**Visit note: drone rental firm, crop spraying**

The customer hires spraying drones to fruit and vegetable growers by the week. Machines come back wet with spray, knocked about, and often packed by someone who has never seen one. They want a frame for a folding 10-litre spraying quadcopter, complete with tank, pump, spray booms and flight electronics. Volume is 300 a year.

They fit these from their own stores:
- Motors 81 mm across and 18 mm high, with M4 fixings on circles of 28 to 44 mm. Peak thrust is 147 N each.
- 762 mm propellers, whose tips must stay at least 130 mm apart.
- Two 6-cell, 16 Ah packs in series (44.4 V), each 195 x 78 x 68 mm and about 2 kg.
- The 6 mm spray hoses.

What they need:
- Payload 10 kg, take-off mass up to 28 kg. Empty, without their own parts, no more than 8.5 kg.
- Folded, without propellers, it goes into a van space 1.35 m wide, 0.75 m long and 0.55 m high.
- One person folds it without tools, and nothing comes off that can be lost.
- At least 1.6 m between the outermost nozzles, and at least 2.2 l/min in total at 3.5 bar.
- At least 80 mm of ground clearance under everything but the landing gear.
- It survives landings at three times its full weight.
- It withstands fertiliser and pesticide, and a rinse with a garden hose after each hire.
- Branch mechanics change a broken outer arm with hand tools, without opening the electronics. One spare should suit every corner.
- The pilot can tell front from rear at a distance.

Works cost should stay under €2,200, flight electronics included. Processes and suppliers are open.

The designer's answer:

## Loads that size the frame

At 28 kg each rotor carries 69 N in hover; the peak is 147 N. A landing at three times the weight puts 28 × 9.81 × 3 / 4 = 206 N on each of four legs.

Propellers of 762 mm with 130 mm between tips need a diagonal of at least 1,261 mm. I take 1,300 mm: neighbouring motors stand 919 mm apart, leaving 157 mm.

## Getting 1.3 m of rotors into 0.75 m

The arms lie on the diagonals of the body, and the booms run across it.

| Arm | Length needed in the van | Verdict |
|---|---|---|
| Fixed | 1.02 m | too long |
| Folds sideways 90° | 1.09 m | too long |
| Folds sideways 120° | 0.79 m | too long |
| Folds sideways 130° | 0.68 m | chosen |
| Folds down | fits | motor ends less than 40 mm above the floor, beside the skid, where it gets knocked |

At 130° the motor housing stops about 17 mm from the neighbour's opened lock. At 140° it would hit the neighbour's arm.

Open booms are over 1.8 m wide, so each folds back 180° at mid-length, to 1.19 m overall. Plug-in boom ends would also fit, but would get lost.

## A fold that thrust cannot open

The hinge pin is vertical, so thrust has no moment about it. Bending at the joint is 147 × 0.341 = 50 N m. The joint rocks on the upper flange edge, 17 mm above the pin's mid-height: 50 / 0.017 = 2.9 kN, shared by hinge and lock.

A loose quick-release pin would go missing. Instead each half carries half a cone, and a cup nut with a lever wedges the two together. Four turns of M8 x 1.25 lift it 5 mm, past the 4.2 mm cone; a head on the stud keeps it captive. The lock's share is about 1.6 kN. Without friction the 30° cone turns this into π × tan 30° × 1.6 = 2.9 kN along the stud, against 4.38 kN for the spring pin that holds it. Beside that pin's hole the stud has 13 mm² left, so 220 MPa, about the yield point of soft 303 stainless. Friction in the cone lowers this, but the stud must be pull-tested. A stud that yields could drop the aircraft, so it is turned from 17-4PH stainless aged to H1025, which costs more but yields near 1,000 MPa.

Polyurethane washers, squeezed 0.2 mm, give about 1 N m of friction to keep a folded arm folded. That is only 1 / 0.341 = 2.9 N at the motor; if trials in a braking van shake it loose, it needs a catch.

Inboard of the fold the tube is 30 mm square, so it cannot turn in its clamps. Outboard it is round, so the motor can be levelled before spring pins key it. Both see about 47 MPa at peak thrust (outer: 147 × 291 / 912).

## Two plates around four arm roots

A moulded carbon shell would be light, but its tooling cannot be carried by 300 bodies at this cost. Two flat plates 42 mm apart clamp milled arm roots. Each plate takes 147 × 464 / 44.5 = 1.5 kN per arm, or 255 N per screw.

Carbon sheet would save weight; the cost aim decides for 6061 aluminium, 2.5 mm thick and pocketed to 1 mm. Side plates, shelf and battery tray carry no rotor load and are phenolic laminate.

## Ten litres and two packs between the legs

Packs above the cover would raise 482 mm to 550 mm before any tray. They go between body and tank instead, sliding over the tank's rim through 77 mm of height under the screw heads.

The tank could hang from the body, but then its weight would land through the bottom plate. Four saddles clamp it directly to the legs. The 20 x 17 mm legs splay 20°. Ignoring the tank's bracing, a hard landing bends them with 206 × 0.125 = 26 N m, or 68 MPa.

Rotomoulding suits a 3 mm HDPE tank at this volume. Threaded necks are turned and spin-welded on, which keeps threads out of the mould. Inserts sit in blind bosses, so no screw pierces the wetted wall.

## Pump and nozzles

Four 110-015 tips pass 2.55 l/min at 3.5 bar. A bought diaphragm pump gives up to 5 l/min at open flow and returns the surplus through its bypass; its maker's curve must still show 2.55 l/min at 3.5 bar. At 3.5 bar, 5 l/min is 29 W; at 3,000 rpm that is 0.09 N m, against a rated 0.15 N m. Booms are 20 x 18 mm tube and rise 7°. A sprung plunger catches each boom as it swings out.

## Power through a hinge

Four 80 A controllers and the accessories can draw over 320 A, so the battery leads are 6 AWG with 400 A peak plugs. Rotor feeds have no fuse, since a blown one would drop the aircraft.

Three phase leads run inside each arm. The hinge lies 23.5 mm from their path, so folding takes 23.5 × 2.27 = 53 mm; a hairpin in the body pays out 58 mm. The receiver sits under a plastic cover, with no metal plate above it.

## Pieces and processes

| Pieces | Material | Process |
|---|---|---|
| Top, bottom and boom plates, motor discs | 6061-T6 | milled, anodised |
| Side plates, shelf, tray | phenolic laminate | routed |
| Roots, fold halves, lock nuts, tube sockets, saddles | 6061-T6 | milled, anodised |
| Posts; side blocks | 6061-T6 | turned; sawn and drilled |
| Hinge pins; lock studs | stainless 420; 17-4PH | turned |
| Motor housings, skid tees | PA6-GF30 | injection moulded |
| Cover | ASA | thermoformed |
| Tube clamp halves; distribution board | 6061-T6; FR4 | laser-cut and drilled; etched and varnished |
| Skid sleeves; gaskets | foam; EPDM | cut |
| Tank; necks; caps | HDPE; HDPE; PP | rotomoulded; turned; turned |
| Arm, leg, skid and boom tubes | carbon | bought cut to length |
| Pump, nozzles, controllers, hose, fasteners | various | bought |

Moulded housings need draft and even walls, but 1,200 a year from one tool costs less than milling 100 mm drums from solid.

## Building and mending

Roots, posts, controllers and legs go onto the bottom plate first, then the board and flight electronics. Finished arms are clamped in and plugged up before the top plate closes the body. The tank rises between the legs, booms slide up them, and tees and skids go on last.

For a broken outer arm, the mechanic unplugs the motor, opens the lock, removes the hinge clip and pin, and works the lead plugs out through the arm's rubber grip bush. The parts fit any corner; only the colour differs, with two red arms in front. Replacing an arm root means lifting the top plate, with 32 screws.

## Against the brief

| Target | Verdict |
|---|---|
| Tip gap 130 mm | met, 157 mm |
| Payload 10 kg, take-off 28 kg | missed as long as a lock nut can shake loose in flight; arm tubes calculated; lock studs and whole frame to be load-tested |
| Empty mass 8.5 kg | to be weighed; budget 6.7 kg, metal plates may bring it near 7.5 kg |
| Tank 10 litres | not shown; volume to be taken from the model, less the air trapped in the rim, and the tank enlarged if short |
| Their motors and packs | fit: slots take M4 on 28 to 44 mm circles, and two packs cover 156 x 195 mm of a 160 x 212 mm tray |
| Folded size | met, 1.19 x 0.68 x 0.48 m in a space of 1.35 x 0.75 x 0.55 m |
| Folding by hand, nothing loose | nothing comes off; folding by hand stays open until the missing pawl is drawn and can be held off without tools; handling to be tried |
| Nozzle span 1.6 m | met, 1.8 m |
| 2.2 l/min at 3.5 bar | 2.55 l/min by tip rating; to be tested with hoses |
| Clearance 80 mm | met, 91 mm under the outlet elbow with booms open, 84 mm under the end nozzles with booms folded; boom plates 10 mm further down the legs would take 10 × cos 20° = 9 mm from that and miss, at 75 mm; skid foam squashed 3 mm down to the tees leaves 81 mm, so the plates need a setting gauge |
| Hard landing | leg tubes calculated; the bottom plate takes up to 206 × 0.141 = 29 N m from each leg, so its bending is to be worked out first; plate and tees to be drop-tested |
| Chemicals and rinsing | to be tested; brass in the elbow and hose fittings must give way to stainless or plastic, since ammonia in fertiliser cracks it |
| Outer arm change, one spare | to be tried, since three plugs must pass a tight bush; one spare fits every corner except for colour, so spares are black and come with red film for the front |
| Front visible | red front arms; distance to be tried |
| Cost €2,200 | not costed, so open until the parts are quoted; served by aluminium and laminate plates, stock tubes and moulded housings |

Weak spots that remain:
- A hand-tight lock pulls with less than the thrust load, so the lower flange edge can open slightly. Stiffness needs a test. Vibration could also turn the nut back and free an arm in flight, since the O-ring under it grips only for the first quarter turn, so each nut needs a captive sprung pawl on the fixed half, with notches all round its rim because the levers come tight at different angles. This need is missed: the model has no pawl, and the frame can't be released without one. Still to be worked out are its place beside the cup, clear of the neighbour's folded arm, and how it is held off while the nut makes its four turns.
- The body is vented, not sealed. The board is varnished and the motor controllers potted, but the plugs are exposed. Spray in them can short or corrode a rotor's feed, so every plug is packed with dielectric grease before it is pushed home. Silicone boots would not fit at the controllers, where only 0.2 mm parts the phase plugs. Branches renew the grease at the battery plugs after each hire, and at the motor plugs with each new arm. It has to be tried under a hose.
- Nozzles are unevenly spaced, about 840 mm in the middle and 480 mm outside, so the spray pattern needs a trial.

design.py (build123d, millimetres) builds the pieces and their assembly, and ends with product, the parts list, where each made piece names the folder of its shop programs. Part 1 of 3:

FILE: design.py
"""Folding 10-litre spraying quadcopter frame with tank, pump and two folding booms."""
from collections import namedtuple
from functools import cache
from math import atan2, cos, radians, sin, tan

from build123d import *


LAMINATE = "phenolic laminate"
ALLOY, PIN_STEEL, STUD_STEEL = "aluminium 6061-T6", "stainless steel 420", "stainless steel 17-4PH"  # the studs are aged to H1025
M3, M3_CORE, M3_CLEAR, M3_SINK = 3, 2.5, 3.2, 6.8
LEAD_IN = 0.4  # chamfer at the mouth of a seat
DOWEL, DOWEL_L, DOWEL_CLEAR = 3, 8, 3.05  # ISO 2338 dowels that place roots and side blocks on the bottom plate
SLIT, SAW_R, SAW_OVER = 1.5, 20, 2  # pinch slits, the saw that leaves their run-out, and how far it goes into the bore
PINCH_DROP, LUG_DROP, PINCH_PITCH = 3.5, 7.5, 8  # screw and lug below a sleeve; between two screws

# Centre body. Its x runs along the booms, its y from the filler to the rear.
BODY_TURN, ARM_Z = -45, 426
PLATE, GAP = 2.5, 42
PLATE_FLOOR, POCKET_CORNER = 1, 4.2  # top and bottom plate are pocketed from below, alike on all four sides
TOP_POCKETS = ((90, 118, 14, 48), (122, 155, 14, 34), (134, 155, -10, 10))  # x from, to, y from, to
TOP_CORNER_POCKETS = (((122, 46), (155, 46), (155, 112), (122, 79)), ((84, 62), (118, 62), (118, 105), (112, 108), (75, 71)))
BOTTOM_POCKETS, MIDDLE_POCKET = ((28, 52, -23, 23), (56, 79, -46, 46), (83, 116, -26, 26), (128, 155, -33, 33)), 48
DECK_Z = ARM_Z - GAP / 2  # upper face of the bottom plate
PLATE_SIDE, PLATE_TIP, PLATE_NECK = 161, 210, 193
HATCH, HATCH_CUT = 82, 30  # opening under the cover
POST_D, POST_AT, POST_THREAD, POST_CHAMFER = 6, (137, 40), 8, 0.3
SIDE_T, SIDE_L, SIDE_H, SIDE_AT = 2, 248, 41.6, 158.5
VENT_W, VENT_PITCH, VENT_COUNT, VENT_ROWS = 4.5, 11.2, 8, ((-14.5, 6), (0, 16), (14.5, 6))  # height and length of each row
BLOCK, BLOCK_Y, BLOCK_HOLE_Z, BLOCK_THREAD, BLOCK_PITCH = (10, 16, 18), 85, 13, 7, 7  # side plate blocks, with screw and dowel a pitch apart
MAST_AT, MAST_SQUARE = (0, -116), 19  # holes for an antenna foot
COVER, COVER_CUT, COVER_WALL_H, COVER_ROOF, COVER_H = 88, 34, 20, 42, 32
COVER_SHEET, COVER_T, COVER_EDGE, COVER_DRAFT, COVER_BRIM = 1.5, 1.3, 3, 4, 3
COVER_EAR, COVER_EAR_R = (95, 55), 5
CLINCH_HOLE, CLINCH_SHANK, CLINCH_NUT = 4.2, 0.9, (6.3, 1.5)  # self-clinching nuts M3
GLAND_D, GLAND_HOLE, GLAND_FLATS, GLAND_H, GLAND_THREAD = 16, 16.2, 19, 23, 8  # M16 glands for the battery leads
GLAND_AT = ((92, 40), (-92, 40))  # beside the lanes in which the two packs slide in
JACK_D, JACK_HOLE, JACK_TAIL, JACK_AT = 10, 10.2, 15, (-88, 122)  # M8 panel socket for the pump
JACK_MATE, JACK_FLANGE, JACK_IN, JACK_PLUG_L = 8, 3, 3.5, 43
DRAIN, DRAIN_AT = (30, 6), 70  # slots in the bottom plate

# Electrics
BOARD, BOARD_CUT, BOARD_T, STACK = 58, 14, 2, 30  # distribution board and its posts
FOOT_H, PILLAR_H, PILLAR_STUD, UNDERCUT, SHELF = 8, 20, 6, 0.75, 72
BOARD_Z = DECK_Z + FOOT_H
SHELF_Z = BOARD_Z + BOARD_T + PILLAR_H
Plug = namedtuple("Plug", "body pitch pin hole grip")
XT90, XT60 = Plug((21, 10, 21), 11, 5.8, 6, 10), Plug((15.6, 8, 16), 7.2, 4.3, 4.5, 8)  # Amass XT90 and XT60
FEED_AT = 48  # an XT90 on each side of the board
FEEDS, ACCESSORIES = ((FEED_AT, 0, 90), (0, FEED_AT, 180), (-FEED_AT, 0, 270), (0, -FEED_AT, 0)), ((-26, FEED_AT, 180), (-26, -FEED_AT, 0))  # x, y, turn
BATTERY_PADS, BATTERY_HOLE = ((46, 20), (-46, 20)), 6.5  # plus, minus
BATTERY_WIRE, FEED_WIRE, PHASE_WIRE = 8, 5, 4  # silicone wire of 6, 10 and 12 AWG
ESC, ESC_AT, ESC_HOLE = (35, 70, 18), 122, 25  # motor controllers
BULLET, BULLET_GRIP, BULLET_SLEEVE, BULLET_PITCH = 5.5, 7, (7, 12), 7.2  # one bullet for each phase: singly they pass every bush and window
PHASE_Z, MOTOR_PLUG_X, MOTOR_PLUG_PITCH = 8.5, -31, 9  # on the controller's end; over the window in the motor housing's floor
BUNDLE, CLIP_W, CLIP_BAND, CLIP_REACH = 9, 10, 1.2, 12  # a P-clip and a rubber bush each grip the three sleeved phase leads
CLIP_AT, LOOP_X, LOOP_R = (122, 4), 88, 15  # along an arm: behind the clip the leads lie in a hairpin, which pays out 58 mm; the fold takes 53
LEAD_LIFT = 1.5  # before the clip they run higher, over the heads of the leg screws
PAD, PILOT = (40, 54, 3), (44, 60, 16)  # flight controller on its damping pad
SMALL_BOX, SMALL_BOX_AT = (46, 24, 11), 86  # pump controller, power module, receiver

# Arms: x outward from the centre of the body
MOTOR_X, FOLD_X = 650, 309
ARM_TUBE, ARM_WALL, STUB_CORNER = 30, 1.5, 7  # stock 30 mm carbon tube, round and square
PLAY = 0.1  # of a clamp seat over its h9 tube
SEAT_CORNER = STUB_CORNER + PLAY / 2  # the square seat follows the tube's corners, so that they bear
ROOT_FROM, ROOT_MOUTH, ROOT_SEAT, ROOT_W, ROOT_CHANNEL = 161, 234, 46, 48, 31
ROOT_HOLES = [(x, y) for x in (166, 186, 206) for y in (-19.5, 19.5)]
ROOT_DOWELS = ((176, 19.5), (196, -19.5))
ROOT_THREAD, ROOT_TOE, ROOT_LUG_X, ROOT_SLIT_X = 7, 3, 224.5, 218.5
ROOT_WINDOW, ROOT_WINDOW_X = (36, 20, 5.5), 184
CABLE_WAY, BUSH_L, LINER_L = 19, 5, 11.5  # with a nylon bush in the root and a liner in each half of the fold
Fold = namedtuple("Fold", "length tube sleeve flange thick seat hinge knuckle pin middle washer lug lug_x lug_l screws slit_x way")
ARM_FOLD = Fold(50, ARM_TUBE, 34, 35, 10, 38, 23.5, 5, 5, 8, 1.5, 6, 39.5, 17, 2, 32, CABLE_WAY)
SQUARE_CHAMFER, ROUND_CHAMFER = 5, 9.5
FOLD_ANGLE, SWING_PLAY, STOP_FILLET = 130, 0.5, 3.2
WASHER_SQUEEZE = 0.2  # of the polyurethane washers in each hinge: about 1 N m of friction keeps a folded arm or boom folded
CONE_R, CONE_BASE, CONE_H, CONE_ANGLE = 9.5, 0.5, 3, 30
CONE_DRAW = 0.04  # off the fixed half cone, so that the other is drawn home. The nut floats 0.08 on its thread: it seats on both and only pulls on its stud
CONE_LEAD = 1.2  # at 45 degrees on the cone and in the cup: they gather an arm that stands 4 degrees ajar
TONGUE, TONGUE_FROM, TONGUE_PLAY, TONGUE_SIDE_PLAY = 4.5, 10, 0.3, 0.2
LOCK_THREAD, LOCK_PITCH, LOCK_TRAVEL, LOCK_GAP, LOCK_NUT_L = 8, 1.25, 5, 0.3, 5
STUD_SHANK, STUD_HEAD, STUD_RELIEF, STUD_SLOT = 6, (9.5, 2), (6.4, 2), (1.5, 1)  # the head keeps the nut captive; its slot lies along the cross hole
LOCK_PIN, LOCK_PIN_Y = (2.5, 0.5, 12), 13.5  # a spring pin through flange, stud and tongue: the stud can neither turn nor back out
RING_CORD, RING_SEAT = 1.5, (11.6, 0.7)  # an O-ring, squeezed by a fifth under the nut, grips only for the first quarter turn; the pawl that must keep the nut from shaking loose is still missing
CUP_D, CUP_H, CUP_DEPTH, HUB_D, HUB_H, HUB_BORE = 22, 7.5, 4.4, 13, 17, 10
LEVER_L, LEVER_T, LEVER_W, LEVER_TIP = 28, 6, 4.5, 6
LEVER_ANGLES = (145, 155, 90, 270)
KEY_X, KEY_PIN = (28, -75), (3, 0.3, 4)  # spring pins that key the arm tube, drilled through its fittings once the disc is level: from the fold, from the motor
PIN_HEAD, CLIP_GROOVE, CLIP_T, PIN_END, PIN_PLAY = (3, 1.2), 3.2, 0.6, 1.5, 0.03  # DIN 6799 3.2
POD_R, POD_TOP, POD_EAVE, POD_BOTTOM, POD_WALL, POD_LEDGE, DRAFT = 50, 15, 12, -6, 2.5, 42.6, 1
POD_POCKET, POD_POCKET_PITCH, POD_POCKETS, POD_POCKET_DEPTH = (45.5, 48.4, 12.5), 18, 12, 10  # inner and outer radius, degrees
POD_SOCKET_R, POD_MOUTH, POD_SEAT, POD_FLARE = 18, -98, -62, (-41, 52)
POD_FLARE_CORE = ((-53, 15.2), (-42.5, 14.7), (-37.8, 24.8), (-39.6, 25.8), (-44, 19), (-53, 16.7))
POD_LUG, POD_PINCH_X, POD_PINCH_Z, POD_SLIT_TO = (5, -25, -57), (-87, -69), -21, -64
POD_BOSS_R, INSERT_D, INSERT_L = 4, 4, 4
DISC_R, DISC_TOP, DISC_BORE, DISC_SCREW = 44, 16, 17, 27.5
MOTOR_SLOT = (18, 12.2, 4.2)  # centre radius, length, width: M4 on circles of 28 to 44
MOTOR_ACCESS = 8.5  # slots in the housing's floor, through which the motor's screws go in
LEAD_WINDOW_X, LEAD_WINDOW, FINGER_WINDOW = 31, (10, 14, 2), (16, 26, 4)  # the motor's leads drop through disc and floor, and are plugged below the housing

# Landing gear: z up along a leg from the skid, x outward
TUBE, LEG_WALL, BOOM_WALL = 20, 1.5, 1  # stock 20 mm carbon tube
SKID_X, SKID_L, SLEEVE_D, SLEEVE_L = 268, 506, 32, 171
LEG_Y, SPLAY, LEG_FROM = 67, 20, 23
LEG_TOP = (DECK_Z - PLATE - SLEEVE_D / 2) / cos(radians(SPLAY))  # where the leg's axis meets the bottom plate
Socket = namedtuple("Socket", "lean head head_h length floor barrel holes thread")
LEG_SOCKET = Socket(SPLAY, (-20.5, 15, 17), 15, 47, 8, 25, (11, 12.5), 6.5)
SOCKET_LUG, SOCKET_BORE, SOCKET_FILLET = (5.5, 12), 14, 4.2
TEE_R, TEE_RUN, TEE_H, TEE_SLIT, TEE_BLEND = 13, 18, 54, 1.3, 4
TEE_LEG_SEAT, TEE_THROAT, DRILL_POINT = 20.25, 17, 118  # the leg has play and ends above the bolt, which thus closes the tee on the skid, reamed size for size
TEE_EAR, TEE_EAR_R, TEE_EAR_T, TEE_BOLT_Z, TEE_BOSS = (16.5, 47), 4.5, 5, 19, 12.5
WASHER = (7, 1.9, 0.5)  # ISO 7089 M3, where a screw pinches nylon
CLAMP_W, CLAMP_H, CLAMP_T, CLAMP_HOLE, CLAMP_GAP, CLAMP_CHAMFER = 34, 13, 6, 13, 0.5, 1

# Booms: x outward along a boom from its plate
BOOM_S, BOOM_RISE, BOOM_CLAMP_S = 161, 7, 20
BOOM_PLATE = ((84, 20), (77, 28), (44, 39))
BOOM_SOCKET = Socket(BOOM_RISE - SPLAY, (-17, 17, 24), 9, 46, 8, 24, (11, 18.5), None)
BOOM_FOLD_X, BOOM_END, NOZZLE_X = 354, 676, (183, 668)
BOOM_FOLD = Fold(31, TUBE, 23, 23, 10, 22, 16, 4, 4, 5, 1, 5, 24.5, 7, 1, 23, 14)
BOOM_CHAMFER, BOOM_STOP, BOOM_ANGLE = 6.5, 4.2, 180
CATCH_AT, CATCH_LUG, CATCH_Z, CATCH_PIN, CATCH_THREAD, CATCH_PITCH, CATCH_TRAVEL = (-5, 17), 5, (-4, 2, 8), 3, 6, 0.75, 4
CATCH_HOLE, CATCH_GAP = 3.3, 0.5
RAMP_FROM, RAMP_H, RAMP_ANGLE = -8, 4, 30  # lifts the catch pin as the boom swings out
NOZZLE_RUN_Z, NOZZLE_RUN, NOZZLE_TIP_Z, VALVE_Z, VALVE_DROP = -27, 35, -72, -39, 40

# Tank: z from its deck
TANK_Z, TANK_WALL, TANK_EDGE, TANK_BLEND = 300, 3, 10, 6
SADDLE_S, SADDLE_H, SADDLE_L, SADDLE_FOOT, SADDLE_SCREW, SADDLE_CAP_SCREW = 290, 25, 26, 16, 8, 8
SADDLE_SHOULDER, SADDLE_FLOOR, SADDLE_BORE, CAP_EAR = 9, 5, 6, 6.5
NUT_D, NUT_L, NUT_HOLE = 4.6, 8, 9.5
NUT_ROOT = 1  # chamfer where the wall turns up into a boss
BELT_Z, BELT_H = -53, 12


def tank_side(z):
    """Half width of the tank inside its rounded edges: its sides follow the legs."""
    return SKID_X - (TANK_Z + z - SLEEVE_D / 2) * tan(radians(SPLAY)) - (SADDLE_H + TANK_EDGE) / cos(radians(SPLAY))


BELT_TOP = BELT_Z + BELT_H / 2
BELT = (tank_side(BELT_TOP), 140, 36)
TANK_ROWS = ((-138, 50, 50, 14), (-107, 98, 137, 16), (BELT_TOP - BELT_H, *BELT), (BELT_TOP, *BELT), (12, tank_side(12), 139, 18))  # z, x, y, corner
STEP = ((56, -143, -98), (150, -143, -98), (56, -160, -96), (150, -160, -96), (52, -140, -140), (150, -140, -140), (52, -160, -140))  # set back at both lower front corners
KEEL, KEEL_EDGE = ((116, 35, -75), (109, 32, -123), (40, 30, -143)), 8
BAY, BAY_CORNER, BAY_DOOR, BAY_SLOPE = (86, 118), 20, 44, 15
SCOOP, SCOOP_EDGE = ((127, 30, 6), (165, 30, -42), (175, 46, 6), (140, 36, 30)), 5
SPOUT_AT, SPOUT_LEAN, SPOUT_R = (-230, 17), 15, 41  # y and z of the collar under the cap
SPOUT_BACK, SPOUT_CHIN = ((-178, 4), (-135, 4)), ((-135, -90), (-270, -3))  # its top behind the collar, and its underside
SPOUT_EDGE, SPOUT_BELLY, SPOUT_BLEND = 5, 12, 8
Neck = namedtuple("Neck", "d pitch height flange hole mouth throat")
FILLER_NECK, OUTLET_NECK = Neck(60, 3, 18, 66, 50, 50, 45), Neck(36, 3, 18, 42, 29, 24, 24)  # turned and spin-welded on
NECK_FLANGE, NECK_SPIGOT, NECK_RELIEF, NECK_CHAMFER = 2, 3, (2, 7), 1.8  # the thread's relief: depth, and height of its upper edge
LID_D, LID_H, LID_T, LID_EDGE, GASKET = 68, 20, 2.5, 3.5, 2
SUMP_Z = KEEL[2][2] - KEEL_EDGE
OUTLET_CAP_D, OUTLET_CAP_FLOOR, OUTLET_CAP_THREAD, OUTLET_CAP_CHAMFER = 48, 15, 12, 1
G_QUARTER, G_PITCH, G_STUD = 13.16, 1.337, 7  # G1/4 port: the elbow screws in from below, the strainer from above
TRAY, TRAY_HOLES = (160, 212), (62, 92)
TRAY_LIFT, SPACER_D = 4, 8  # spacers that let the battery straps pass under the tray
SPARE_NUT_X, SPARE_NUT_Z, DECK_NUT = 62, -6, (100, 30)
PUMP_Y, PUMP_HOLES = 95, [(x, y) for x in (-15, 25) for y in (-30, 30)]
PUMP_AXIS_Z, PUMP_PORT_X, PUMP_LEAD_X, PUMP_FOOT = 27, 72, -14, 3
PUMP_LIFT, GROMMET_D, GROMMET_WAIST, GROMMET_TOP, BUSH_D, BUSH_FLANGE = 6, 11, 7, 3, 4.6, 1  # the pump's rubber feet, each on a flanged steel bush
HOSE_D, HOSE_BORE, HOSE_BEND, FEED_HOSE_L = 8, 5, 40, 55

UP, DOWN = (Align.CENTER, Align.CENTER, Align.MIN), (Align.CENTER, Align.CENTER, Align.MAX)
ALONG_X, ALONG_Y, OVER = (0, 90, 0), (-90, 0, 0), (180, 0, 0)


def octagon(x, y, cut):
    return [(x, y - cut), (x - cut, y), (cut - x, y), (-x, y - cut), (-x, cut - y), (cut - x, -y), (x - cut, -y), (x, cut - y)]


def four(x, y):
    return [(x, y), (-x, y), (-x, -y), (x, -y)]


def round_about(points, start=0):
    """The points, repeated at each quarter turn."""
    turns = [radians(start + 90 * k) for k in range(4)]
    return [(x * cos(a) - y * sin(a), x * sin(a) + y * cos(a)) for a in turns for x, y in points]


def both_sides(x, y):
    return [(x, -y), (x, y)]


def lump(points, radius):
    """A convex body whose faces stand radius outside the points, with edges of that radius."""
    with BuildPart() as body:
        ConvexPolyhedron(points, align=None)
        offset(amount=radius)
    return body.part


def creases(part):
    """The sharp edges of a body."""
    sides = {}
    for face in part.faces():
        for edge in face.edges():
            sides.setdefault(edge, []).append(face)
    return [e for e, f in sides.items() if len(f) == 2 and e.length > 0.01 and f[0].normal_at(e @ 0.5).get_angle(f[1].normal_at(e @ 0.5)) > 3]


@cache
def blind_m3(thread):
    """A blind tapped hole below z = 0, drilled three pitches deeper than its thread."""
    with BuildPart() as hole:
        Cylinder(M3 / 2, thread, align=DOWN)
        Cylinder(M3_CORE / 2, thread + 1.5, align=DOWN)
    return hole.part


@cache
def dowel_hole():
    """A blind reamed hole below z = 0 for a dowel that stands out by the thickness of the plate."""
    with BuildPart() as hole:
        Cylinder(DOWEL / 2, DOWEL_L - PLATE + 0.7, align=DOWN)
    return hole.part


def tube(d, wall, length):
    with BuildPart() as part:
        with BuildSketch():
            Circle(d / 2)
            Circle(d / 2 - wall, mode=Mode.SUBTRACT)
        extrude(amount=length)
    return part.part


# ---------------------------------------------------------------- centre body
ROOT_SCREWS = round_about(ROOT_HOLES, -BODY_TURN)
POSTS = round_about(both_sides(*POST_AT))
COVER_SCREWS = round_about(both_sides(*COVER_EAR))
BLOCK_X = SIDE_AT - BLOCK[0] / 2
BLOCKS = round_about(both_sides(BLOCK_X, BLOCK_Y))
DOWELS = round_about(ROOT_DOWELS, -BODY_TURN) + round_about(both_sides(BLOCK_X, BLOCK_Y + BLOCK_PITCH))
CLIP_SCREWS = round_about([(CLIP_AT[0], CLIP_AT[1] + CLIP_REACH)], -BODY_TURN)
SIDE_HOLES = [(x, BLOCK_HOLE_Z - GAP / 2) for x in (-BLOCK_Y, BLOCK_Y)]
ESC_SCREWS = round_about(both_sides(ESC_AT, ESC_HOLE))
LEG_SCREWS = [(x + u, y + v) for x, y in four(SKID_X - LEG_TOP * sin(radians(SPLAY)), LEG_Y) for u, v in four(*LEG_SOCKET.holes)]
MAST_HOLES = [MAST_AT, *((MAST_AT[0] + x, MAST_AT[1] + y) for x, y in four(MAST_SQUARE / 2, MAST_SQUARE / 2))]


def plate_outline():
    neck = PLATE_SIDE * 2**0.5 - PLATE_NECK
    with BuildSketch() as outline:
        Polygon(*round_about([(PLATE_NECK, -neck), *both_sides(PLATE_TIP, ROOT_W / 2), (PLATE_NECK, neck)], -BODY_TURN), align=None)
        fillet(outline.vertices().filter_by(lambda v: Vector(v).length < PLATE_TIP), 25)
        fillet(outline.vertices().filter_by(lambda v: Vector(v).length > PLATE_TIP), 1.5)
    return outline.sketch


def pockets(boxes, corners=()):
    """The pockets of one side of a plate, mirrored about its middle and repeated on all four."""
    outlines = [((x0, y0), (x1, y0), (x1, y1), (x0, y1)) for x0, x1, y0, y1 in boxes] + list(corners)
    with BuildSketch() as side:
        for outline in outlines:
            Polygon(*outline, align=None)
        fillet(side.vertices(), POCKET_CORNER)
        mirror(about=Plane.XZ)
    with BuildSketch() as plan, PolarLocations(0, 4):
        add(side.sketch)
    return plan.sketch


def make_top_plate():
    with BuildPart() as plate:
        extrude(plate_outline(), amount=PLATE)
        with BuildSketch() as hatch:
            Polygon(*octagon(HATCH, HATCH, HATCH_CUT), align=None)
            fillet(hatch.vertices(), 8)
        extrude(amount=PLATE, mode=Mode.SUBTRACT)
        extrude(pockets(TOP_POCKETS, TOP_CORNER_POCKETS), amount=PLATE - PLATE_FLOOR, dir=(0, 0, 1), mode=Mode.SUBTRACT)
        with Locations(*ROOT_SCREWS, *POSTS, *MAST_HOLES):
            Hole(M3_CLEAR / 2)
        with Locations(*COVER_SCREWS):
            Hole(CLINCH_HOLE / 2)
    return plate.part


def make_bottom_plate():
    with BuildPart() as plate:
        extrude(plate_outline(), amount=PLATE)
        with BuildSketch():
            with PolarLocations(DRAIN_AT, 4, -BODY_TURN):
                SlotOverall(*DRAIN)
            with Locations(*GLAND_AT):
                Circle(GLAND_HOLE / 2)
            with Locations(JACK_AT):
                Circle(JACK_HOLE / 2)
        extrude(amount=PLATE, mode=Mode.SUBTRACT)
        with BuildSketch():
            add(pockets(BOTTOM_POCKETS))
            RectangleRounded(MIDDLE_POCKET, MIDDLE_POCKET, POCKET_CORNER)
        extrude(amount=PLATE - PLATE_FLOOR, mode=Mode.SUBTRACT)
        with Locations(*ROOT_SCREWS, *POSTS, *BLOCKS, *ESC_SCREWS, *LEG_SCREWS, *four(STACK, STACK)):
            Hole(M3_CLEAR / 2)
        with Locations(*DOWELS):
            Hole(DOWEL_CLEAR / 2)
        with Locations(*CLIP_SCREWS):
            Hole(CLINCH_HOLE / 2)
    return plate.part


def make_side_plate():
    with BuildPart() as plate:
        with BuildSketch():
            RectangleRounded(SIDE_L, SIDE_H, 1)
            for height, length in VENT_ROWS:
                with Locations((0, height)), GridLocations(VENT_PITCH, 0, VENT_COUNT, 1):
                    SlotOverall(length, VENT_W, rotation=90, mode=Mode.SUBTRACT)
        extrude(amount=SIDE_T)
        with Locations(*SIDE_HOLES):
            Hole(M3_CLEAR / 2)
    return plate.part


def make_side_block():
    with BuildPart() as block:
        Box(*BLOCK, align=UP)
        with Locations(Location((0, -BLOCK_PITCH / 2, 0), OVER)):
            add(blind_m3(BLOCK_THREAD), mode=Mode.SUBTRACT)
        with Locations(Location((0, BLOCK_PITCH / 2, 0), OVER)):
            add(dowel_hole(), mode=Mode.SUBTRACT)
        with Locations(Location((0, -BLOCK_PITCH / 2, BLOCK_HOLE_Z), ALONG_X)):
            Hole(M3 / 2)
    return block.part


def make_post():
    with BuildPart() as post:
        Cylinder(POST_D / 2, GAP, align=UP)
        chamfer(post.edges().filter_by(GeomType.CIRCLE), POST_CHAMFER)
        with Locations(Location((0, 0, 0), OVER), (0, 0, GAP)):
            add(blind_m3(POST_THREAD), mode=Mode.SUBTRACT)
    return post.part


def cover_dome(wall=0):
    """The faceted roof and its drafted wall: the outside, or with wall the inside."""
    foot, slope = COVER - COVER_EDGE, (COVER_H - COVER_WALL_H) / (COVER - COVER_ROOF)
    top = COVER_H - COVER_EDGE
    with BuildPart() as core:
        with BuildSketch(Plane.XY.offset(-COVER_EDGE)):
            Polygon(*octagon(foot, foot, COVER_CUT - 2), align=None)
        extrude(amount=COVER_H + 5, taper=COVER_DRAFT)
        for k in range(4):
            split(bisect_by=Plane(Rot(0, 0, 90 * k) * Plane((COVER_ROOF, 0, top), z_dir=(slope, 0, 1)).location), keep=Keep.BOTTOM)
        split(bisect_by=Plane.XY.offset(top), keep=Keep.BOTTOM)
    with BuildPart() as dome:
        add(lump([tuple(v) for v in core.vertices()], COVER_EDGE - wall))
        split(bisect_by=Plane.XY, keep=Keep.TOP)
    return dome.part


def make_cover():
    with BuildPart() as cover:
        with BuildSketch() as brim:
            Polygon(*octagon(COVER + COVER_BRIM, COVER + COVER_BRIM, COVER_CUT + 1.5), align=None)
            with Locations(*COVER_SCREWS):
                Circle(COVER_EAR_R)
            fillet(brim.vertices().filter_by(lambda v: max(abs(v.X), abs(v.Y)) < COVER + COVER_BRIM + 0.1), 3.2)
        extrude(amount=COVER_T)
        add(cover_dome())
        add(cover_dome(COVER_T), mode=Mode.SUBTRACT)
        with Locations(*COVER_SCREWS):
            Hole(M3_CLEAR / 2)
    return cover.part


def socket_pins(plug, places):
    """Plus and minus pin of each socket on the board."""
    return [[(x + way * plug.pitch / 2 * cos(radians(turn)), y + way * plug.pitch / 2 * sin(radians(turn))) for way in (1, -1)] for x, y, turn in places]


def make_distribution_board():
    with BuildPart() as board:
        with BuildSketch():
            Polygon(*octagon(BOARD, BOARD, BOARD_CUT), align=None)
        extrude(amount=BOARD_T)
        with Locations(*four(STACK, STACK)):
            Hole(M3_CLEAR / 2)
        for plug, places in ((XT90, FEEDS), (XT60, ACCESSORIES)):
            with Locations(*(pin for pins in socket_pins(plug, places) for pin in pins)):
                Hole(plug.hole / 2)
        with Locations(*BATTERY_PADS):
            Hole(BATTERY_HOLE / 2)
    return board.part


def make_shelf():
    with BuildPart() as shelf:
        with BuildSketch():
            RectangleRounded(SHELF, SHELF, 6)
            with GridLocations(SHELF - 16, 0, 2, 1):
                SlotOverall(30, 5, rotation=90, mode=Mode.SUBTRACT)  # for ties round the signal leads
        extrude(amount=PLATE)
        with Locations(*four(STACK, STACK)):
            Hole(M3_CLEAR / 2)
    return shelf.part


# ---------------------------------------------------------------- arms and their folds
def pinch_stations(lug_x, screws):
    return [lug_x + PINCH_PITCH * (k - (screws - 1) / 2) for k in range(screws)]


def saw_z(fold):
    return SAW_OVER - fold.tube / 2 - SAW_R


def pinch_cuts(fold, stations, slit_x, way):
    """The slit under a sleeve along x, and the holes across it: clear in the +y ear, tapped in the other."""
    with BuildPart() as cuts:
        with BuildSketch(Plane.XZ):
            with Locations((slit_x + way * SAW_R, saw_z(fold))):
                SlotCenterToCenter(2 * SAW_R, 2 * SAW_R)
        extrude(amount=SLIT / 2, both=True)
        with Locations(*(Location((x, 0, -fold.sleeve / 2 - PINCH_DROP), ALONG_Y) for x in stations)):
            Cylinder(M3_CLEAR / 2, fold.lug, align=UP)
            Cylinder(M3 / 2, fold.lug, align=DOWN)
    return cuts.part


def tube_seat(size, depth, square):
    """The seat of a tube below z = 0, with its lead-in."""
    with BuildPart() as seat:
        for grow, z in ((LEAD_IN, 0), (0, -LEAD_IN), (0, -depth)):
            with BuildSketch(Plane.XY.offset(z)) as section:
                if square:
                    RectangleRounded(size + PLAY + 2 * grow, size + PLAY + 2 * grow, SEAT_CORNER + grow)
                else:
                    Circle((size + PLAY) / 2 + grow)
            if z == -LEAD_IN:
                loft(ruled=True)
        extrude(amount=depth - LEAD_IN)
    return seat.part


def make_root():
    fold, length = ARM_FOLD, PLATE_TIP - ROOT_FROM
    with BuildPart() as root:
        with BuildSketch(Plane.YZ.offset(ROOT_FROM)):
            Polygon(*octagon(fold.sleeve / 2, fold.sleeve / 2, SQUARE_CHAMFER), align=None)
        extrude(amount=ROOT_MOUTH - ROOT_FROM)
        with BuildSketch(Plane.YZ.offset(ROOT_FROM)) as block:
            Rectangle(ROOT_W, GAP)
            with Locations((0, GAP / 2), (0, -GAP / 2)):
                Rectangle(ROOT_CHANNEL, GAP - fold.sleeve, mode=Mode.SUBTRACT)
        extrude(amount=length)
        with BuildSketch(Plane.YZ.offset(PLATE_TIP)) as toes:
            add(block.sketch_local)
            toe_top = SQUARE_CHAMFER - fold.sleeve / 2
            with Locations((0, toe_top)):
                Rectangle(ROOT_W, GAP, align=(Align.CENTER, Align.MIN), mode=Mode.SUBTRACT)
                Rectangle(fold.sleeve, -toe_top, align=(Align.CENTER, Align.MIN))
            fillet(toes.vertices().filter_by(lambda v: abs(v.Y - toe_top) < 0.01 and abs(v.X) < ROOT_W / 2 - 1), 5.2)
        extrude(amount=ROOT_TOE)
        with Locations((ROOT_LUG_X, 0, -fold.sleeve / 2)):
            Box(fold.lug_l, 2 * fold.lug, LUG_DROP, align=DOWN)
        with Locations(Location((ROOT_MOUTH, 0, 0), ALONG_X)):
            add(tube_seat(ARM_TUBE, ROOT_SEAT, True), mode=Mode.SUBTRACT)
            Cylinder(CABLE_WAY / 2, ROOT_MOUTH - ROOT_FROM, align=DOWN, mode=Mode.SUBTRACT)
        with BuildSketch(Plane.XZ), Locations((ROOT_WINDOW_X, 0)):
            RectangleRounded(*ROOT_WINDOW)
        extrude(amount=ROOT_W, both=True, mode=Mode.SUBTRACT)
        add(pinch_cuts(fold, pinch_stations(ROOT_LUG_X, fold.screws), ROOT_SLIT_X, 1), mode=Mode.SUBTRACT)
        with Locations(*((x, y, GAP / 2) for x, y in ROOT_HOLES), *(Location((x, y, -GAP / 2), OVER) for x, y in ROOT_HOLES)):
            add(blind_m3(ROOT_THREAD), mode=Mode.SUBTRACT)
        with Locations(*(Location((x, y, -GAP / 2), OVER) for x, y in ROOT_DOWELS)):
            add(dowel_hole(), mode=Mode.SUBTRACT)
    return root.part


STUB_FROM = ROOT_MOUTH - ROOT_SEAT
STUB_L = FOLD_X - (ARM_FOLD.length - ARM_FOLD.seat) - STUB_FROM
ARM_FROM = FOLD_X + ARM_FOLD.length - ARM_FOLD.seat
ARM_L = MOTOR_X + POD_SEAT - ARM_FROM
ARM_KEYS = (FOLD_X + KEY_X[0] - ARM_FROM, MOTOR_X + KEY_X[1] - ARM_FROM)


def make_stub_tube():
    with BuildPart() as stub:
        with BuildSketch(Plane.YZ):
            RectangleRounded(ARM_TUBE, ARM_TUBE, STUB_CORNER)
            RectangleRounded(ARM_TUBE - 2 * ARM_WALL, ARM_TUBE - 2 * ARM_WALL, STUB_CORNER - ARM_WALL, mode=Mode.SUBTRACT)
        extrude(amount=STUB_L)
    return stub.part


def make_arm_tube():
    with BuildPart() as arm:
        add(tube(ARM_TUBE, ARM_WALL, ARM_L), rotation=ALONG_X)
        with Locations(*((x, 0, 0) for x in ARM_KEYS)):
            Cylinder(KEY_PIN[0] / 2, ARM_TUBE, align=UP, mode=Mode.SUBTRACT)
    return arm.part


def fold_sleeve(fold, way, corner, square=False):
    """What both halves of a fold share: flange on x = 0, chamfered sleeve along way, seat and pinch lug."""
    with BuildPart() as half:
        with BuildSketch(Plane.YZ):
            side, beside_lug = fold.sleeve / 2, fold.sleeve / 2 - fold.lug - 1.5
            Polygon(*octagon(side, side, corner)[:4], *octagon(side, side, min(corner, beside_lug))[4:], align=None)
        extrude(amount=way * fold.length)
        with BuildSketch(Plane.YZ):
            Rectangle(fold.flange, fold.sleeve)
        extrude(amount=way * fold.thick)
        with Locations((way * fold.lug_x, 0, -fold.sleeve / 2)):
            Box(fold.lug_l, 2 * fold.lug, LUG_DROP, align=DOWN)
        with Locations(Location((way * fold.length, 0, 0), (0, 90 * way, 0))):
            add(tube_seat(fold.tube, fold.seat, square), mode=Mode.SUBTRACT)
            Cylinder(fold.way / 2, fold.length, align=DOWN, mode=Mode.SUBTRACT)
        add(pinch_cuts(fold, pinch_stations(way * fold.lug_x, fold.screws), way * fold.slit_x, way), mode=Mode.SUBTRACT)
    return half.part


def fork_gap(fold):
    return fold.middle + fold.washer - WASHER_SQUEEZE


def fold_ears(fold, wall, depth):
    """The two ears of a moving half. Between them it is cut back to wall from the pin, depth behind the split."""
    with BuildPart() as ears:
        with BuildSketch(), Locations((0, -fold.hinge)):
            Circle(fold.knuckle)
            with Locations((0, -fold.knuckle)):
                Rectangle(fold.thick, fold.hinge - fold.flange / 2 + fold.knuckle, align=Align.MIN)
            Circle(fold.pin / 2, mode=Mode.SUBTRACT)
        extrude(amount=fold.sleeve / 2, both=True)
        with Locations((depth, wall - fold.hinge, 0)):
            Box(3 * fold.thick, 3 * fold.thick, 2 * fork_gap(fold), align=(Align.MAX, Align.MAX, Align.CENTER), mode=Mode.SUBTRACT)
    return ears.part


CONE_SLOPE = tan(radians(CONE_ANGLE))
CONE_FOOT_Y = ARM_FOLD.flange / 2 + CONE_BASE
CONE_EDGE_R, CONE_EDGE_Y = CONE_R - CONE_H * CONE_SLOPE, CONE_FOOT_Y + CONE_H
CONE_TOP_Y, CUP_Y = CONE_EDGE_Y + CONE_LEAD, CONE_FOOT_Y + LOCK_GAP
CUP_EDGE_R, CUP_FLOOR_R = (CONE_R - (LOCK_GAP + depth) * CONE_SLOPE for depth in (CONE_LEAD, CUP_DEPTH))
RING_GAP = CUP_Y + CUP_DEPTH + RING_SEAT[1] - CONE_TOP_Y
HUB_DEPTH = HUB_H - LOCK_NUT_L - CUP_DEPTH - RING_SEAT[1]
STUD_H, STUD_DEPTH, STUD_FIT = RING_GAP + LOCK_NUT_L + LOCK_TRAVEL, CONE_TOP_Y - TONGUE_FROM, STUD_SHANK - PIN_PLAY  # above and below its shoulder


def half_cone(way, less=0):
    base, foot, edge = ARM_FOLD.flange / 2, CONE_R - less, CONE_EDGE_R - less
    with BuildPart() as cone:
        with BuildSketch():
            Polygon((0, base), (foot, base), (foot, CONE_FOOT_Y), (edge, CONE_EDGE_Y), (edge - CONE_LEAD, CONE_TOP_Y), (0, CONE_TOP_Y), align=None)
        revolve(axis=Axis.Y)
        split(bisect_by=Plane.YZ, keep=Keep.TOP if way > 0 else Keep.BOTTOM)
    return cone.part


def make_fold_inner():
    fold, angle = ARM_FOLD, radians(FOLD_ANGLE)
    stop = -(fold.knuckle + SWING_PLAY) * sin(angle) - fold.knuckle * cos(angle)  # the face that the wing of the other half meets
    with BuildPart() as half:
        add(fold_sleeve(fold, -1, SQUARE_CHAMFER, True))
        with BuildSketch() as knuckle:
            with Locations((0, -fold.hinge)):
                Circle(fold.knuckle)
                with Locations((-fold.thick, stop)):
                    Rectangle(fold.thick, fold.hinge - fold.flange / 2 - stop, align=Align.MIN)
            fillet(knuckle.vertices().sort_by_distance((-fold.knuckle, stop - fold.hinge, 0))[0], STOP_FILLET)
            with Locations((0, -fold.hinge)):
                Circle(fold.pin / 2, mode=Mode.SUBTRACT)
        extrude(amount=fold.middle, both=True)
        add(half_cone(-1, CONE_DRAW))
        with Locations((0, TONGUE_FROM, 0)):
            Box(TONGUE, CONE_TOP_Y - TONGUE_FROM, 2 * TONGUE, align=(Align.MIN, Align.MIN, Align.CENTER))
        with Locations(Location((0, 0, 0), ALONG_Y)):
            Cylinder(STUD_SHANK / 2, CONE_TOP_Y, align=UP, mode=Mode.SUBTRACT)
        with Locations(Location((TONGUE, LOCK_PIN_Y, 0), ALONG_X)):
            Cylinder(LOCK_PIN[0] / 2, TONGUE + fold.length - fold.seat, align=DOWN, mode=Mode.SUBTRACT)
    return half.part


def make_fold_outer():
    fold = ARM_FOLD
    with BuildPart() as half:
        add(fold_sleeve(fold, 1, ROUND_CHAMFER))
        add(fold_ears(fold, fold.hinge - fold.flange / 2, fold.knuckle + SWING_PLAY))
        add(half_cone(1))
        Box(TONGUE + TONGUE_PLAY, CONE_TOP_Y, 2 * (TONGUE + TONGUE_SIDE_PLAY), align=(Align.MIN, Align.MIN, Align.CENTER), mode=Mode.SUBTRACT)
        with Locations((KEY_X[0], 0, 0)):
            Cylinder(KEY_PIN[0] / 2, fold.sleeve, align=UP, mode=Mode.SUBTRACT)
    return half.part


def make_lock_nut():
    with BuildPart() as nut:
        with BuildSketch(Plane.XY.offset(CUP_H)) as lever:
            Circle(HUB_D / 2)
            Rectangle(LEVER_L, LEVER_W, align=(Align.MIN, Align.CENTER))
            with Locations((LEVER_L, 0)):
                Circle(LEVER_TIP / 2)
            fillet(lever.vertices().filter_by(lambda v: abs(abs(v.Y) - LEVER_W / 2) < 0.01), 3.2)
        extrude(amount=HUB_H - CUP_H)
        with BuildSketch():
            Circle(2 * LEVER_L)
            Circle(CUP_D / 2, mode=Mode.SUBTRACT)
        extrude(amount=HUB_H - LEVER_T, mode=Mode.SUBTRACT)
        Cylinder(CUP_D / 2, CUP_H, align=UP)
        with BuildSketch(Plane.XZ):
            Polygon((0, 0), (CUP_EDGE_R + CONE_LEAD, 0), (CUP_EDGE_R, CONE_LEAD), (CUP_FLOOR_R, CUP_DEPTH), (0, CUP_DEPTH), align=None)
        revolve(axis=Axis.Z, mode=Mode.SUBTRACT)
        Cylinder(RING_SEAT[0] / 2, CUP_DEPTH + RING_SEAT[1], align=UP, mode=Mode.SUBTRACT)
        with Locations((0, 0, HUB_H)):
            CounterBoreHole(LOCK_THREAD / 2, HUB_BORE / 2, HUB_DEPTH)
    return nut.part


def make_lock_screw():
    """The stud on which the lock nut runs; z = 0 is its shoulder."""
    shank, crest, neck, head, relief, top = STUD_FIT / 2, LOCK_THREAD / 2, STUD_RELIEF[0] / 2, STUD_HEAD[0] / 2, STUD_H - STUD_RELIEF[1], STUD_H + STUD_HEAD[1]
    with BuildPart() as stud:
        with BuildSketch(Plane.XZ):
            Polygon((0, -STUD_DEPTH), (shank - LEAD_IN, -STUD_DEPTH), (shank, LEAD_IN - STUD_DEPTH), (shank, 0), (crest - LEAD_IN, 0), (crest, LEAD_IN),
                    (crest, relief), (neck, relief), (neck, STUD_H), (head, STUD_H), (head, top), (0, top), align=None)
        revolve(axis=Axis.Z)
        with Locations((0, 0, top)):
            Box(STUD_HEAD[0], *STUD_SLOT, align=DOWN, mode=Mode.SUBTRACT)
        with Locations(Location((0, 0, LOCK_PIN_Y - CONE_TOP_Y), ALONG_X)):
            Hole(LOCK_PIN[0] / 2)
    return stud.part


def pin_profile(fold):
    """Radius and z of a hinge pin, from the head down; z = 0 is the underside of the head."""
    r, grip = (fold.pin - PIN_PLAY) / 2, -fold.sleeve - 0.05
    head, groove, end = (fold.pin + PIN_HEAD[0]) / 2, grip - CLIP_T - 0.05, grip - CLIP_T - 0.05 - PIN_END
    return [(0, PIN_HEAD[1]), (head - 0.3, PIN_HEAD[1]), (head, PIN_HEAD[1] - 0.3), (head, 0), (r, 0), (r, grip), (CLIP_GROOVE / 2, grip),
            (CLIP_GROOVE / 2, groove), (r, groove), (r, end + LEAD_IN), (r - LEAD_IN, end), (0, end)]


def hinge_pin(fold):
    with BuildPart() as pin:
        with BuildSketch(Plane.XZ):
            Polygon(*pin_profile(fold), align=None)
        revolve(axis=Axis.Z)
    return pin.part


def make_arm_pin():
    return hinge_pin(ARM_FOLD)


def make_boom_pin():
    return hinge_pin(BOOM_FOLD)


@cache
def pod_outside():
    """The motor housing before it is hollowed: a drafted drum that flares into the tube socket."""
    slope, (lug_w, lug_z, lug_end) = tan(radians(DRAFT)), POD_LUG
    with BuildPart() as pod:
        with BuildSketch(Plane.XZ) as drum:
            Polygon((0, POD_BOTTOM), (POD_R + POD_BOTTOM * slope, POD_BOTTOM), (POD_R, 0), (POD_R - POD_EAVE * slope, POD_EAVE), (DISC_R + 1, POD_TOP), (0, POD_TOP), align=None)
            fillet(drum.vertices().sort_by_distance((POD_R, POD_BOTTOM, 0))[0], 2.5)
            fillet(drum.vertices().sort_by_distance((POD_R, POD_EAVE, 0))[0], 1)
        revolve(axis=Axis.Z)
        with BuildSketch(Plane.YZ.offset(POD_MOUTH)):
            Circle(POD_SOCKET_R)
        extrude(amount=POD_SEAT - POD_MOUTH)
        add(pod_neck(POD_SOCKET_R, POD_FLARE[0], POD_FLARE[1] / 2, POD_TOP - 0.2, POD_BOTTOM + 0.2, 4, 0.3))
        with BuildSketch(Plane.YZ.offset(POD_MOUTH + 1)):
            Polygon((-lug_w, lug_z), (lug_w, lug_z), (lug_w + 0.1, lug_z + 10), (-lug_w - 0.1, lug_z + 10), align=None)
        lug = extrude(amount=lug_end - POD_MOUTH + 6, mode=Mode.PRIVATE)
        with BuildSketch(Plane.XZ) as keel:
            Polygon((POD_MOUTH + 1, lug_z + 10), (POD_MOUTH + 1.5, lug_z), (lug_end - 6, lug_z), (lug_end - 2, lug_z + 10), align=None)
            fillet(keel.vertices().group_by(Axis.Y)[0], 3)
        add(lug & extrude(amount=2 * lug_w, both=True, mode=Mode.PRIVATE))
    return pod.part


def pod_neck(radius, to_x, half_w, top, bottom, squareness, waist=0.5):
    """From a circle at the end of the tube to a flat oval in the drum; the widest line stays on z = 0."""
    with BuildPart() as neck:
        for part, spread in ((0, 0), (0.5, waist), (1, 1)):
            blend = lambda start, end, share=part: start + share * (end - start)
            w, high, low = blend(radius, half_w, spread), blend(radius, top), blend(-radius, bottom)
            with BuildSketch(Plane.YZ.offset(blend(POD_SEAT, to_x))):
                with BuildLine():
                    for y, z in ((w, high), (-w, high), (-w, low), (w, low)):
                        Bezier((y, 0), (y, z), (0, z), weights=[1, blend(1, squareness, spread) * 0.5**0.5, 1])
                make_face()
        loft()
    return neck.part


def rim_pocket(depth):
    """One cored pocket of the rim, on +x below z = 0."""
    inner, outer, span = POD_POCKET
    with BuildPart() as pocket:
        with BuildSketch(Plane.XZ):
            draft = depth * tan(radians(DRAFT))
            Polygon((inner, 0), (inner + draft, -depth), (outer - draft, -depth), (outer, 0), align=None)
        revolve(axis=Axis.Z)
        with BuildSketch(), Locations((outer, 0)):
            Rectangle(10, outer * radians(span))
        extrude(amount=-depth, taper=DRAFT, mode=Mode.INTERSECT)
    return pocket.part


POD_CORED = POD_TOP - POD_BOTTOM - POD_WALL
POD_POCKET_TURNS = [POD_POCKET_PITCH * (k - (POD_POCKETS - 1) / 2) for k in range(POD_POCKETS)]
POD_BOSSES = four(DISC_SCREW, DISC_SCREW)


@cache
def pod_room():
    """All that is drawn upward out of the housing: the room under the disc and the pockets of the rim."""
    ledge, floor = DISC_TOP - PLATE, POD_BOTTOM + POD_WALL
    with BuildPart() as room:
        with BuildSketch(Plane.XY.offset(ledge)) as plan:
            Circle(POD_LEDGE)
            with PolarLocations(DISC_SCREW * 2**0.5 + POD_BOSS_R, 4, 45):
                SlotCenterToCenter(2 * POD_BOSS_R, 2 * POD_BOSS_R, mode=Mode.SUBTRACT)
        extrude(amount=floor - ledge, taper=DRAFT)
        with Locations((0, 0, ledge)):
            Cone(DISC_R + 0.2, DISC_R + 0.3, PLATE, align=UP)
            with Locations(*POD_BOSSES):
                Cylinder(INSERT_D / 2, 9, align=DOWN)
        with Locations(*(Location((0, 0, POD_TOP), (0, 0, turn)) for turn in POD_POCKET_TURNS)):
            add(rim_pocket(POD_POCKET_DEPTH))
    return room.part


@cache
def pod_under():
    """All that is drawn downward: pockets under rim, bosses and flare, a drain, ways for the motor's screws and leads, and the pinch slit."""
    with BuildPart() as under:
        for side in (-1, 1):
            with BuildSketch(Plane.XY.offset(POD_BOTTOM + POD_CORED - 0.5)) as flare:
                Polygon(*((x, side * y) for x, y in POD_FLARE_CORE[::side]), align=None)
                fillet(flare.vertices(), 0.7)
            extrude(amount=POD_BOTTOM - POD_CORED, taper=-DRAFT)
        split(bisect_by=Plane((POD_FLARE[0] - 6.5, 0, POD_BOTTOM + POD_CORED - 0.5), z_dir=(-1, 0, 1.2)), keep=Keep.BOTTOM)
        with Locations(*(Location((0, 0, POD_BOTTOM), (180, 0, turn)) for turn in POD_POCKET_TURNS)):
            add(rim_pocket(POD_CORED - POD_POCKET_DEPTH))
        with BuildSketch(Plane.XY.offset(POD_BOTTOM)), Locations(*POD_BOSSES):
            Circle(INSERT_D / 2 + 0.2)
        extrude(amount=8, taper=DRAFT)
        with Locations(*(Location((0, 0, POD_BOTTOM), (180, 0, turn)) for turn in (117, 135, -117, -135))):
            add(rim_pocket(POD_EAVE - POD_BOTTOM - 1))
        with BuildSketch(Plane.XY.offset(POD_BOTTOM)):
            Circle(4)
            with Locations((-LEAD_WINDOW_X, 0)):
                RectangleRounded(*FINGER_WINDOW)
            with PolarLocations(MOTOR_SLOT[0], 4, 45):
                SlotCenterToCenter(MOTOR_SLOT[1] - MOTOR_SLOT[2], MOTOR_ACCESS)
        extrude(amount=POD_WALL, taper=DRAFT)
        with BuildSketch(Plane.XY.offset(POD_LUG[1])), Locations((POD_SLIT_TO, 0)):
            Rectangle(POD_SLIT_TO - POD_MOUTH + 1, SLIT + 0.3, align=(Align.MAX, Align.CENTER))
        extrude(amount=11, taper=DRAFT)
    return under.part


@cache
def pod_lead_way():
    """From the end of the tube into the room under the disc, drawn along the arm."""
    return pod_neck(ARM_TUBE / 2 - 0.8, POD_FLARE[0] + 2, ARM_TUBE / 2 - 2.5, POD_TOP - 3, POD_BOTTOM + POD_WALL + 0.5, 2)


def make_motor_housing():
    with BuildPart() as housing:
        add(pod_outside())
        add(pod_room(), mode=Mode.SUBTRACT)
        add(pod_lead_way(), mode=Mode.SUBTRACT)
        with Locations(Location((POD_MOUTH, 0, 0), (0, -90, 0))):
            add(tube_seat(ARM_TUBE, POD_SEAT - POD_MOUTH, False), mode=Mode.SUBTRACT)
        add(pod_under(), mode=Mode.SUBTRACT)
        with Locations(*(Location((x, 0, POD_PINCH_Z), ALONG_Y) for x in POD_PINCH_X)):
            Cylinder(M3_CLEAR / 2, 4 * POD_LUG[0], mode=Mode.SUBTRACT)
        with Locations((KEY_X[1], 0, 0)):
            Cylinder(KEY_PIN[0] / 2, 2 * POD_SOCKET_R, align=UP, mode=Mode.SUBTRACT)
    return housing.part


def make_motor_disc():
    with BuildPart() as disc:
        with BuildSketch():
            Circle(DISC_R)
            Circle(DISC_BORE / 2, mode=Mode.SUBTRACT)
            with PolarLocations(MOTOR_SLOT[0], 4, 45):
                SlotOverall(*MOTOR_SLOT[1:], mode=Mode.SUBTRACT)
            with Locations((-LEAD_WINDOW_X, 0), (LEAD_WINDOW_X, 0)):
                RectangleRounded(*LEAD_WINDOW, mode=Mode.SUBTRACT)
            with Locations((0, -25), (0, 25)):
                RectangleRounded(13, 10.5, 3.5, mode=Mode.SUBTRACT)
        extrude(amount=PLATE)
        with Locations((0, 0, PLATE)), Locations(*POD_BOSSES):
            CounterSinkHole(M3_CLEAR / 2, M3_SINK / 2, counter_sink_angle=90)
    return disc.part


# ---------------------------------------------------------------- landing gear
SOCKET_SAW_X = SAW_OVER - TUBE / 2 - SAW_R


def socket_face(socket):
    """The slanted face by which a socket is screwed to its plate."""
    return Plane.XY.rotated((0, socket.lean, 0))


def socket_pinch(socket):
    return -socket.barrel / 2 - PINCH_DROP - 0.5, SOCKET_LUG[1] / 2 - socket.length

def tube_socket(socket):
    """A slit socket for 20 mm tube that opens toward -z."""
    (x0, x1, half_w), (lug_w, lug_l), (pinch_x, pinch_z) = socket.head, SOCKET_LUG, socket_pinch(socket)
    with BuildPart() as part:
        with BuildSketch(Plane.XY.offset(-socket.length)) as barrel:
            Circle(socket.barrel / 2)
            Rectangle(socket.barrel / 2 + LUG_DROP + 0.5, 2 * lug_w, align=(Align.MAX, Align.CENTER))
            fillet(barrel.vertices().filter_by(lambda v: -socket.barrel / 2 < v.X < 0), SOCKET_FILLET)
        extrude(amount=socket.length - socket.head_h)
        with BuildSketch(Plane.XZ), Locations((-socket.barrel / 2 - 0.5, lug_l - socket.length)):
            RectangleRounded(20, socket.length - socket.head_h - lug_l, SOCKET_FILLET, align=(Align.MAX, Align.MIN))
        extrude(amount=2 * lug_w, both=True, mode=Mode.SUBTRACT)
        with BuildSketch(Plane.XY.offset(-socket.head_h)), Locations(((x0 + x1) / 2, 0)):
            RectangleRounded(x1 - x0, 2 * half_w, 3)
        extrude(amount=2 * socket.head_h + 5)
        split(bisect_by=socket_face(socket), keep=Keep.BOTTOM)
        with Locations(Location((0, 0, -socket.length), OVER)):
            add(tube_seat(TUBE, socket.length - socket.floor, False), mode=Mode.SUBTRACT)
            Hole(SOCKET_BORE / 2)
        with BuildSketch(Plane.XZ), Locations((SOCKET_SAW_X, lug_l - socket.length - SAW_R)):
            SlotCenterToCenter(2 * SAW_R, 2 * SAW_R, rotation=90)
        extrude(amount=SLIT / 2, both=True, mode=Mode.SUBTRACT)
        with Locations(Location((pinch_x, 0, pinch_z), ALONG_Y)):
            Cylinder(M3_CLEAR / 2, lug_w, align=UP, mode=Mode.SUBTRACT)
            Cylinder(M3 / 2, lug_w, align=DOWN, mode=Mode.SUBTRACT)
        with Locations(socket_face(socket)), Locations(*four(*socket.holes)):
            if socket.thread:
                add(blind_m3(socket.thread), mode=Mode.SUBTRACT)
            else:
                Cylinder(M3 / 2, socket.head_h + 5, align=DOWN, mode=Mode.SUBTRACT)
    return part.part


def make_leg_socket():
    return tube_socket(LEG_SOCKET)


LEG_L = LEG_TOP - LEG_SOCKET.floor - LEG_FROM


def make_leg():
    return tube(TUBE, LEG_WALL, LEG_L)


def make_skid():
    return tube(TUBE, LEG_WALL, SKID_L)


SLEEVE_WALL = (SLEEVE_D - TUBE) / 2 + 0.5  # stretched onto the skid


def make_skid_sleeve():
    return tube(SLEEVE_D, SLEEVE_WALL, SLEEVE_L)


TEE_HOLES = [(0, TEE_BOLT_Z), (-TEE_EAR[0], TEE_EAR[1]), TEE_EAR]


@cache
def tee_outside():
    """The skid runs along x, the leg along y; all faces are drafted from z = 0."""
    with BuildPart() as tee:
        Cylinder(TEE_R, 2 * TEE_RUN + 2, rotation=ALONG_X)
        Cylinder(TEE_BOSS - 0.2, TEE_H + 1, rotation=ALONG_Y, align=UP)
        fillet(tee.edges().filter_by(lambda e: e.geom_type not in (GeomType.CIRCLE, GeomType.LINE)), TEE_BLEND)
        with BuildSketch(), Locations((0, TEE_EAR[1])):
            SlotCenterToCenter(2 * TEE_EAR[0], 2 * TEE_EAR_R)
        extrude(amount=TEE_EAR_T, taper=DRAFT)
        with BuildSketch(), Locations(TEE_HOLES[0]):
            Circle(TEE_EAR_R)
        extrude(amount=TEE_BOSS, taper=DRAFT)
        with BuildSketch():
            Polygon((-TEE_RUN, -20), (TEE_RUN, -20), (TEE_RUN, 20), (30, 20), (30, TEE_H), (-30, TEE_H), (-30, 20), (-TEE_RUN, 20), align=None)
        extrude(amount=TEE_R + 1, taper=DRAFT, mode=Mode.INTERSECT)
        mirror(about=Plane.XY)
    return tee.part


def tee_slit():
    """It runs down through the leg's seat into the skid's: the bolt pinches the skid, the two screws in the ears the leg."""
    top = TEE_SLIT / 2 + TEE_H * tan(radians(DRAFT / 2))
    with BuildPart() as slit:
        with BuildSketch(Plane.YZ):
            Polygon((0, -TEE_SLIT / 2), (TEE_H, -top), (TEE_H, top), (0, TEE_SLIT / 2), align=None)
        extrude(amount=TEE_EAR[0] + TEE_EAR_R + 1, both=True)
    return slit.part


def tee_shoulder(radius):
    """The y of the drilled shoulder on which the leg stands."""
    return LEG_FROM + (radius - TUBE / 2) / tan(radians(DRILL_POINT / 2))


def make_tee():
    seat, throat, skid = TEE_LEG_SEAT / 2, TEE_THROAT / 2, TUBE / 2
    with BuildPart() as tee:
        add(tee_outside())
        add(tee_slit(), mode=Mode.SUBTRACT)
        with BuildSketch():
            Polygon((0, 0), (throat, 0), (throat, tee_shoulder(throat)), (seat, tee_shoulder(seat)), (seat, TEE_H - LEAD_IN), (seat + LEAD_IN, TEE_H), (0, TEE_H), align=None)
        revolve(axis=Axis.Y, mode=Mode.SUBTRACT)
        with BuildSketch():
            Polygon((-TEE_RUN, 0), (TEE_RUN, 0), (TEE_RUN, skid + LEAD_IN), (TEE_RUN - LEAD_IN, skid), (LEAD_IN - TEE_RUN, skid), (-TEE_RUN, skid + LEAD_IN), align=None)
        revolve(axis=Axis.X, mode=Mode.SUBTRACT)
        with Locations(*TEE_HOLES):
            Hole(M3_CLEAR / 2)
    return tee.part


def make_clamp_half():
    with BuildPart() as half:
        with BuildSketch() as outline:
            with Locations((CLAMP_GAP, 0)):
                Rectangle(CLAMP_H - CLAMP_GAP, CLAMP_W, align=(Align.MIN, Align.CENTER))
            chamfer(outline.vertices().group_by(Axis.X)[-1], CLAMP_CHAMFER)
            Circle(TUBE / 2, mode=Mode.SUBTRACT)
        extrude(amount=CLAMP_T / 2, both=True)
        with Locations(*(Location((0, y, 0), ALONG_X) for y in (-CLAMP_HOLE, CLAMP_HOLE))):
            Hole(M3_CLEAR / 2)
    return half.part


# ---------------------------------------------------------------- booms
BOOM_CLAMP_HOLES = [(x + side * CLAMP_HOLE, y) for x, y in four(LEG_Y, BOOM_CLAMP_S) for side in (-1, 1)]
BOOM_SOCKET_HOLES = four(*BOOM_SOCKET.holes[::-1])
BOOM_SPARE_HOLES = four(40, 29)
BOOM_FROM = BOOM_FOLD_X + BOOM_FOLD.length - BOOM_FOLD.seat
INNER_BOOM_L = BOOM_FOLD_X - (BOOM_FOLD.length - BOOM_FOLD.seat) - BOOM_SOCKET.floor
OUTER_BOOM_L = BOOM_END - BOOM_FROM


def make_boom_plate():
    half = [*((x, -y) for x, y in BOOM_PLATE[::-1]), *BOOM_PLATE]
    with BuildPart() as plate:
        with BuildSketch() as outline:
            Polygon(*half, *((-x, -y) for x, y in half), align=None)
            fillet(outline.vertices(), 5)
            with Locations(*four(31, 21)):
                SlotOverall(10, 5, rotation=90, mode=Mode.SUBTRACT)  # for ties round the hoses
            with Locations((-39, 0), (39, 0)):
                SlotOverall(8, 4, mode=Mode.SUBTRACT)
        extrude(amount=PLATE)
        with Locations(*BOOM_CLAMP_HOLES, *BOOM_SOCKET_HOLES, *BOOM_SPARE_HOLES):
            Hole(M3_CLEAR / 2)
    return plate.part


def make_boom_socket():
    return tube_socket(BOOM_SOCKET)


def make_inner_boom():
    return tube(TUBE, BOOM_WALL, INNER_BOOM_L)


def make_outer_boom():
    return tube(TUBE, BOOM_WALL, OUTER_BOOM_L)


def make_boom_fold_inner():
    fold, (x, y) = BOOM_FOLD, CATCH_AT
    with BuildPart() as half:
        add(fold_sleeve(fold, -1, BOOM_CHAMFER))
        with BuildSketch(), Locations((0, -fold.hinge)):
            Circle(fold.knuckle)
            with Locations((-fold.thick, -BOOM_STOP)):
                Rectangle(fold.thick, fold.hinge - fold.flange / 2 + BOOM_STOP, align=Align.MIN)
            Circle(fold.pin / 2, mode=Mode.SUBTRACT)
        extrude(amount=fold.middle, both=True)
        with BuildSketch(Plane.XY.offset(CATCH_Z[1])):
            with Locations((-fold.thick, fold.flange / 2)):
                Rectangle(fold.thick, y + CATCH_LUG - fold.flange / 2, align=Align.MIN)
            with Locations(CATCH_AT):
                Circle(CATCH_THREAD / 2, mode=Mode.SUBTRACT)
        extrude(amount=CATCH_Z[2] - CATCH_Z[1])
    return half.part


RAMP_TIP = RAMP_FROM - RAMP_H / tan(radians(RAMP_ANGLE))


def make_boom_fold_outer():
    fold, edge, low, top = BOOM_FOLD, CATCH_AT[1] + CATCH_LUG, CATCH_Z[0], CATCH_Z[1] - CATCH_GAP
    with BuildPart() as half:
        add(fold_sleeve(fold, 1, BOOM_CHAMFER))
        add(fold_ears(fold, BOOM_STOP, fold.thick))
        with BuildSketch(Plane.XZ.offset(-edge)):
            Polygon((fold.thick, low), (fold.thick, top), (RAMP_FROM, top), (RAMP_TIP, top - RAMP_H), (RAMP_TIP, low), align=None)
        extrude(amount=edge - fold.flange / 2)
        Box(-RAMP_TIP, fold.flange / 2 + CATCH_GAP, fold.sleeve, align=(Align.MAX, Align.MIN, Align.CENTER), mode=Mode.SUBTRACT)
        with Locations(CATCH_AT):
            Hole(CATCH_HOLE / 2)
    return half.part


# ---------------------------------------------------------------- tank
def leg_frame(side):
    """On the skid's axis, midway between two legs."""
    return Rot(0, 0, 180 * side) * Pos(SKID_X, 0, SLEEVE_D / 2) * Rot(0, -SPLAY, 0)


def tank_face(row, y, way):
    """The face between two rows of the tank at the front (way -1) or the rear, z outward, its origin near y or z."""
    (z0, _, y0, _), (z1, _, y1, _) = TANK_ROWS[row : row + 2]
    rise = atan2(z1 - z0, y1 - y0)
    along = (y - y0) / (y1 - y0) if row == 0 else (y - z0) / (z1 - z0)
    core = Plane((0, way * (y0 + along * (y1 - y0)), z0 + along * (z1 - z0)), (-1, 0, 0), (0, way * sin(rise), -cos(rise)))
    return core.offset(TANK_EDGE).location


FILLER, OUTLET = Location((0, *SPOUT_AT), (SPOUT_LEAN, 0, 0)), Location((0, 0, SUMP_Z), OVER)
PUMP_SEAT = tank_face(0, PUMP_Y, 1)
SADDLES = [Pos(0, 0, -TANK_Z) * leg_frame(side) * Pos(0, y, SADDLE_S) for side in (0, 1) for y in (-LEG_Y, LEG_Y)]
